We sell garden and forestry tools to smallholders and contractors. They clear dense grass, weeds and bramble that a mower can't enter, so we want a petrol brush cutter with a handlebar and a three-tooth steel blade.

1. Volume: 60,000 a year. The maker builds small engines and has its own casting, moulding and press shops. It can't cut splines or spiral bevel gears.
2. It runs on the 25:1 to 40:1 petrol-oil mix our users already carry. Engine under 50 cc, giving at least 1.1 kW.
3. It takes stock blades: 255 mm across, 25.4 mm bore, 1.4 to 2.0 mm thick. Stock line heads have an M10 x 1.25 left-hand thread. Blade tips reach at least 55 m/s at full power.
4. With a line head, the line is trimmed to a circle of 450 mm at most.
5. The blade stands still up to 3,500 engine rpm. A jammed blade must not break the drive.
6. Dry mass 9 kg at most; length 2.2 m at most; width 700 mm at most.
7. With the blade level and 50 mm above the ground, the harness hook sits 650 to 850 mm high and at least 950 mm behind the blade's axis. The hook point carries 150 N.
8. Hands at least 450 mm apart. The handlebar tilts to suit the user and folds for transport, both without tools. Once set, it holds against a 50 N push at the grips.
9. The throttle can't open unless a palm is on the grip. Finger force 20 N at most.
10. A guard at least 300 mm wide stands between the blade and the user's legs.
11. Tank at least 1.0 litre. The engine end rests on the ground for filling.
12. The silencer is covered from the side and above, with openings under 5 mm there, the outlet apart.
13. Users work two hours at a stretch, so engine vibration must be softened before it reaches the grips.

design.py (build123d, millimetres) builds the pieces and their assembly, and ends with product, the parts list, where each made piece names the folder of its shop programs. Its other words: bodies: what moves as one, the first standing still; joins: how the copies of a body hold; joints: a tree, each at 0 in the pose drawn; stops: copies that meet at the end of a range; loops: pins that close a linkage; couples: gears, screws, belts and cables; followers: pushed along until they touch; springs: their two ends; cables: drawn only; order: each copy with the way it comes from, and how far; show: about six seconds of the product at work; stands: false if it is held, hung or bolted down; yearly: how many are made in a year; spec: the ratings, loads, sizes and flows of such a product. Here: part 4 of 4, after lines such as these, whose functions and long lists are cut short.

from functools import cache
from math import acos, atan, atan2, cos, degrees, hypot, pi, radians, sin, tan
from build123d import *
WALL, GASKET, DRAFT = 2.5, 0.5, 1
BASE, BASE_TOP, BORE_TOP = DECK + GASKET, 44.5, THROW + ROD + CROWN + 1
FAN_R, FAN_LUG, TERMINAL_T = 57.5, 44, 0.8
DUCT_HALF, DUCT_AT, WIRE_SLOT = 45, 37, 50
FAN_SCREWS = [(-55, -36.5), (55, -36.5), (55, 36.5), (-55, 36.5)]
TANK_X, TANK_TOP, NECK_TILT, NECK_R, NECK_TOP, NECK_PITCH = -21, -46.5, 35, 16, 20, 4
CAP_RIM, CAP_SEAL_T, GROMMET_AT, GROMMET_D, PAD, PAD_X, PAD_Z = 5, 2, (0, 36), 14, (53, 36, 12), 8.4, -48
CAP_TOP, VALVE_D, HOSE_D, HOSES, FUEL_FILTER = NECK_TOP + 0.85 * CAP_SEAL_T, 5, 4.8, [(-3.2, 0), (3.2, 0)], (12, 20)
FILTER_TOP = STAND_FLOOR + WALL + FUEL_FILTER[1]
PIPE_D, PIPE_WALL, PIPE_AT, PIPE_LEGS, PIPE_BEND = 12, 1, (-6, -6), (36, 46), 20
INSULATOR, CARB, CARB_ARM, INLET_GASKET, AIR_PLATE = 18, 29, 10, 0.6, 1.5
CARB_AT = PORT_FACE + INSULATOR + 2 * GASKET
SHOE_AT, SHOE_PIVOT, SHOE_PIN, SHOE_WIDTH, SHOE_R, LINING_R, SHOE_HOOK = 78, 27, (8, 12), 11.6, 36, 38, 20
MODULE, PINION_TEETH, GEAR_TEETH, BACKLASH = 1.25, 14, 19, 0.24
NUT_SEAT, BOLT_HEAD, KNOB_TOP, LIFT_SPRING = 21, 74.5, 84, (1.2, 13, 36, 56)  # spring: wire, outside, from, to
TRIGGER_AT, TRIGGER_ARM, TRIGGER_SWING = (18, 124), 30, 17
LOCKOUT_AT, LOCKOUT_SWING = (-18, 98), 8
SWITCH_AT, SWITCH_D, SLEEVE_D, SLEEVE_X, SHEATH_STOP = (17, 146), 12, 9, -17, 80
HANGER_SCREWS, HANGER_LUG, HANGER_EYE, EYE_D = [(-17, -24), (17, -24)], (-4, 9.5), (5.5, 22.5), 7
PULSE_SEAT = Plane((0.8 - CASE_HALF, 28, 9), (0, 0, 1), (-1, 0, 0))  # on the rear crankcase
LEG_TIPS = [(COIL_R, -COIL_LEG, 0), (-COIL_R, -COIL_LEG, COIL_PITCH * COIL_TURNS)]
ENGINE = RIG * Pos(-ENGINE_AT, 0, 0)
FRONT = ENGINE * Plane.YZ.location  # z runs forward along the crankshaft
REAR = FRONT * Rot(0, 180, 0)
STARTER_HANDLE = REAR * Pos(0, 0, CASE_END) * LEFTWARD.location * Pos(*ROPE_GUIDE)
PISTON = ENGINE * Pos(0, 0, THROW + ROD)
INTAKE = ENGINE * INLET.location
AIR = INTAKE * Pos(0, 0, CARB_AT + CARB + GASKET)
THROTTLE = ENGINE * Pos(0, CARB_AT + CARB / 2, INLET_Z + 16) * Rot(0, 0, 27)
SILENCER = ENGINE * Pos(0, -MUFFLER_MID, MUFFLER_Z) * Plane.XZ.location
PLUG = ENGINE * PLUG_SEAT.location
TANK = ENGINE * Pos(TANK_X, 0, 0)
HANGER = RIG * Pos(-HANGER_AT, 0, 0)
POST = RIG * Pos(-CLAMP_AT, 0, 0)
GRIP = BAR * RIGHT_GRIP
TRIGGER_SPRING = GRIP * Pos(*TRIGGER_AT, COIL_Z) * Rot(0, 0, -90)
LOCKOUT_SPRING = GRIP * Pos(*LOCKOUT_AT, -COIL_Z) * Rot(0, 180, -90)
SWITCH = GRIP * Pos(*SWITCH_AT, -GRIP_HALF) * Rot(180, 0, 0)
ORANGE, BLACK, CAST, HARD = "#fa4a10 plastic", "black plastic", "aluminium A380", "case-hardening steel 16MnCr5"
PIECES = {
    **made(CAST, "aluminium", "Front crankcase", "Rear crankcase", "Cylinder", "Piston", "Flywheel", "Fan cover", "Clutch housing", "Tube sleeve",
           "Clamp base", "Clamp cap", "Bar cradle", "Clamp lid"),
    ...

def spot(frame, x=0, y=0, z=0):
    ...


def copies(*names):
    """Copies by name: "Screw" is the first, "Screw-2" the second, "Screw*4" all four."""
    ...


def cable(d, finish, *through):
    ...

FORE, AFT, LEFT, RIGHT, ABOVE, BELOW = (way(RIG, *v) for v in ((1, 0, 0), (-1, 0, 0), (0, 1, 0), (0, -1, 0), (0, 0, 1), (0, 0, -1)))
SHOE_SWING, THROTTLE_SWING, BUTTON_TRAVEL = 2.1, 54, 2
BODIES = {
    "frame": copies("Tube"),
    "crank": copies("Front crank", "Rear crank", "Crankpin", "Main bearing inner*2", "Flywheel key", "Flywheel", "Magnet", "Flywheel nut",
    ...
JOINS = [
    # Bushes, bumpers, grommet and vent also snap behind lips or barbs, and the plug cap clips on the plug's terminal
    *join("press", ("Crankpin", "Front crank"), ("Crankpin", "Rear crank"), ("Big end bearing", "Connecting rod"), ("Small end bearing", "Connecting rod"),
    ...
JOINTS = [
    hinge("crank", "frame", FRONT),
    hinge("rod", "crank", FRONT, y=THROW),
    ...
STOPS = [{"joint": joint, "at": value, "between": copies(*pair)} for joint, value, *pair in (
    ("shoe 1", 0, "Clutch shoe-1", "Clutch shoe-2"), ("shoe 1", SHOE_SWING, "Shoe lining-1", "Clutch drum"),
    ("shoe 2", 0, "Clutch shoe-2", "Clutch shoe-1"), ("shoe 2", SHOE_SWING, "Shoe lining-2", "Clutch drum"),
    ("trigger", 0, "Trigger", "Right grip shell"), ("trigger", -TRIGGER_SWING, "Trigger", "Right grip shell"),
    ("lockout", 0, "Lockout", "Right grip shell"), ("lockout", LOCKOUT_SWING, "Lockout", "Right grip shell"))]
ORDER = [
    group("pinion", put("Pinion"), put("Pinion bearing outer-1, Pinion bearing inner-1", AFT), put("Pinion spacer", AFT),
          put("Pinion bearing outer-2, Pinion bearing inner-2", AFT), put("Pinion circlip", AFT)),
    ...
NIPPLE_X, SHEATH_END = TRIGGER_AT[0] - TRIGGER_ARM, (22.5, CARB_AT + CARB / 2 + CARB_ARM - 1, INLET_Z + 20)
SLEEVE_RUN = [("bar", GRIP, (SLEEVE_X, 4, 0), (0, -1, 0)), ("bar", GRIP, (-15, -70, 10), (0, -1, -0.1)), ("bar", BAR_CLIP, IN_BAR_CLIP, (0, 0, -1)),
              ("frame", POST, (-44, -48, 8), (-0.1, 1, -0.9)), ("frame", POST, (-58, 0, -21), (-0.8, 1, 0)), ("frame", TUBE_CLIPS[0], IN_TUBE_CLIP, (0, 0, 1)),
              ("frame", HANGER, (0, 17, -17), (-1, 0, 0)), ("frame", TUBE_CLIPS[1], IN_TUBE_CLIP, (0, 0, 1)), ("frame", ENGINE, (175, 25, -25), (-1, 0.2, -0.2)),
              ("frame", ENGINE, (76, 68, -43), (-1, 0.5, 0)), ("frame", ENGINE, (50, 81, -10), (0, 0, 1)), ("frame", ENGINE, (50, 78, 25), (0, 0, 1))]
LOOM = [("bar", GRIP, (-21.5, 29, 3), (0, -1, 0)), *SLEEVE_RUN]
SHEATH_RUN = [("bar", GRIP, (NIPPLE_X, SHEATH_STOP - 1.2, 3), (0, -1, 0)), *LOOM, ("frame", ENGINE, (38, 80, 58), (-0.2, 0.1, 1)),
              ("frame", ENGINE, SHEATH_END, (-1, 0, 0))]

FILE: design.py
CABLES = [
    cable(SLEEVE_D, "black rubber", *SLEEVE_RUN),
    cable(4, BLACK, *SHEATH_RUN),
    cable(1.5, "steel", ("trigger", GRIP, (NIPPLE_X, TRIGGER_AT[1] - 2, 2.5), (0, -1, 0)), *SHEATH_RUN, ("throttle", THROTTLE, (0, CARB_ARM, 4), (-1, 0.5, 0))),
    # The stop switch shorts the coil's primary to the crankcase
    *[cable(2, BLACK, ("bar", SWITCH, (x, 0, -14), (0, 0, -1)), ("bar", GRIP, (-2, 145.5, 7), (-1, -0.3, 0.1)), ("bar", GRIP, (-12, 135, 9), (0, -1, 0)),
            ("bar", GRIP, (-11, 90, 9), (0, -1, 0)), ("bar", GRIP, (-19, 72, 8), (-0.2, -1, 0)), *LOOM, *[("frame", ENGINE, p, (0, -1, 0)) for p in end])
      for x, end in ((-3, [(WIRE_SLOT, y, 70) for y in (DUCT_HALF + 6, 17)]), (3, [(FAN_LUG + 1.5, FAN_SCREWS[2][0] + 11.5, FAN_SCREWS[2][1])]))],
    cable(5, "black rubber", *[("frame", ENGINE, (WIRE_SLOT, y, 76), (0, 1, 0)) for y in (17, DUCT_HALF + 3)], ("frame", ENGINE, (8, 77, 100), (-0.7, 0, 1)),
          ("frame", PLUG, (0, 24, 38), (0, -1, 0))),  # plug lead
    cable(3, "white plastic", ("frame", STARTER_HANDLE, (0, 0, -3), (0, 0, 1)), ("rope", STARTER_HANDLE, (0, 0, 3), (0, 0, 1))),
    cable(HOSE_D, "black rubber", ("frame", REAR * PULSE_SEAT.location, (0, 0, 9), (0, 0, 1)), ("frame", ENGINE, (10, 54, 26), (1, 0.3, 0)),
          ("frame", ENGINE, (31, 64, 33), (0, 0.6, 1)), ("frame", INTAKE, (-16, -16, CARB_AT + 9), (1, 0, 0))),
    *[cable(HOSE_D, "black rubber", *start, *[("frame", TANK, (x, GROMMET_AT[1], TANK_TOP + z), (0, 0, 1)) for z in (-8, 3)],
            ("frame", ENGINE, (-30, CARB_AT + barb, 20), (-0.1, 0.2, 1)), ("frame", INTAKE, (16, -16, CARB_AT + barb), (-1, 0, 0)))
      for (x, _), start, barb in zip(HOSES, ([("filter", TANK, (*GROMMET_AT, FILTER_TOP), (0, 0, 1))], []), (9, 20))],
]

product = {
    "name": "Petrol brush cutter", "yearly": 60000, "stands": False,
    "pieces": PIECES, "bodies": BODIES, "joins": JOINS, "joints": JOINTS, "stops": STOPS, "cables": CABLES, "order": ORDER,
    "loops": [{"between": ["rod", "piston"], "at": spot(PISTON), "axis": FORE}],
    "followers": [{"joint": "lid", "between": copies("Knob washer", "Knob"), "toward": 1}],
    # The clutch couples only while its shoes are swung out; below 4,150 rpm the crank turns alone
    "couples": [{"follows": "shaft", "drive": "crank", "ratio": 1, "friction": True, "between": copies("Clutch drum", "Shoe lining")},
                {"follows": "spindle", "drive": "shaft", "ratio": PINION_TEETH / GEAR_TEETH, "between": copies("Bevel gear", "Pinion")},
                {"follows": "throttle", "drive": "trigger", "ratio": THROTTLE_SWING / TRIGGER_SWING, "cable": True}],
    "springs": [{"copy": "Clutch spring-1", "from": ["shoe 2", spot(FRONT, 0, SHOE_HOOK, SHOE_AT + 6)], "to": ["shoe 1", spot(FRONT, 0, -SHOE_HOOK, SHOE_AT + 6)]},
                {"copy": "Lift spring-1", "from": ["cradle", spot(POST, z=LIFT_SPRING[2])], "to": ["lid", spot(POST, z=LIFT_SPRING[3])]},
                {"copy": "Lever spring-1", "from": ["trigger", spot(TRIGGER_SPRING, *LEG_TIPS[0])], "to": ["bar", spot(TRIGGER_SPRING, *LEG_TIPS[1])]},
                {"copy": "Lever spring-2", "from": ["lockout", spot(LOCKOUT_SPRING, *LEG_TIPS[0])], "to": ["bar", spot(LOCKOUT_SPRING, *LEG_TIPS[1])]}],
    "show": [{"move": {"rope": 200}, "seconds": 0.6},
             {"move": {"rope": 0, "lockout": LOCKOUT_SWING}, "seconds": 0.7},
             {"move": {"trigger": -TRIGGER_SWING, "shoe 1": SHOE_SWING, "shoe 2": SHOE_SWING}, "seconds": 0.7},
             {"move": {"crank": 2280}, "seconds": 4, "steady": True}],
    "spec": {"grams": 7980, "hot": {"Cylinder-1": 180, "Outer muffler shell-1": 250},
             "work": [{"drive": "trigger", "by": "finger", "out": "throttle", "travel": THROTTLE_SWING, "newtons": 80},
                      {"drive": "shaft", "by": "motor", "out": "spindle", "newtons": 2000, "rated": 1840}],
             "loads": [{"joint": "shaft", "newton_metres": 1.84},
                       {"on": "Harness hanger-1", "newtons": 150, "way": ABOVE, "at": spot(HANGER, HANGER_EYE[0], 0, HANGER_EYE[1] + EYE_D / 2)}],
             "flows": [{"of": "air", "in": spot(AIR, z=WALL), "out": spot(ENGINE, 0, 14, 45), "open": {"crank": 0}, "shut": {"crank": 180}, "bore": 9},
                       {"of": "air", "in": spot(ENGINE, z=BORE_TOP + 3), "out": spot(SILENCER, PIPE_AT[0] - PIPE_LEGS[1] + 2, PIPE_AT[1], PIPE_LEGS[0] + 3),
                        "open": {"crank": 180}, "shut": {"crank": 0}, "bore": 5}]},
}
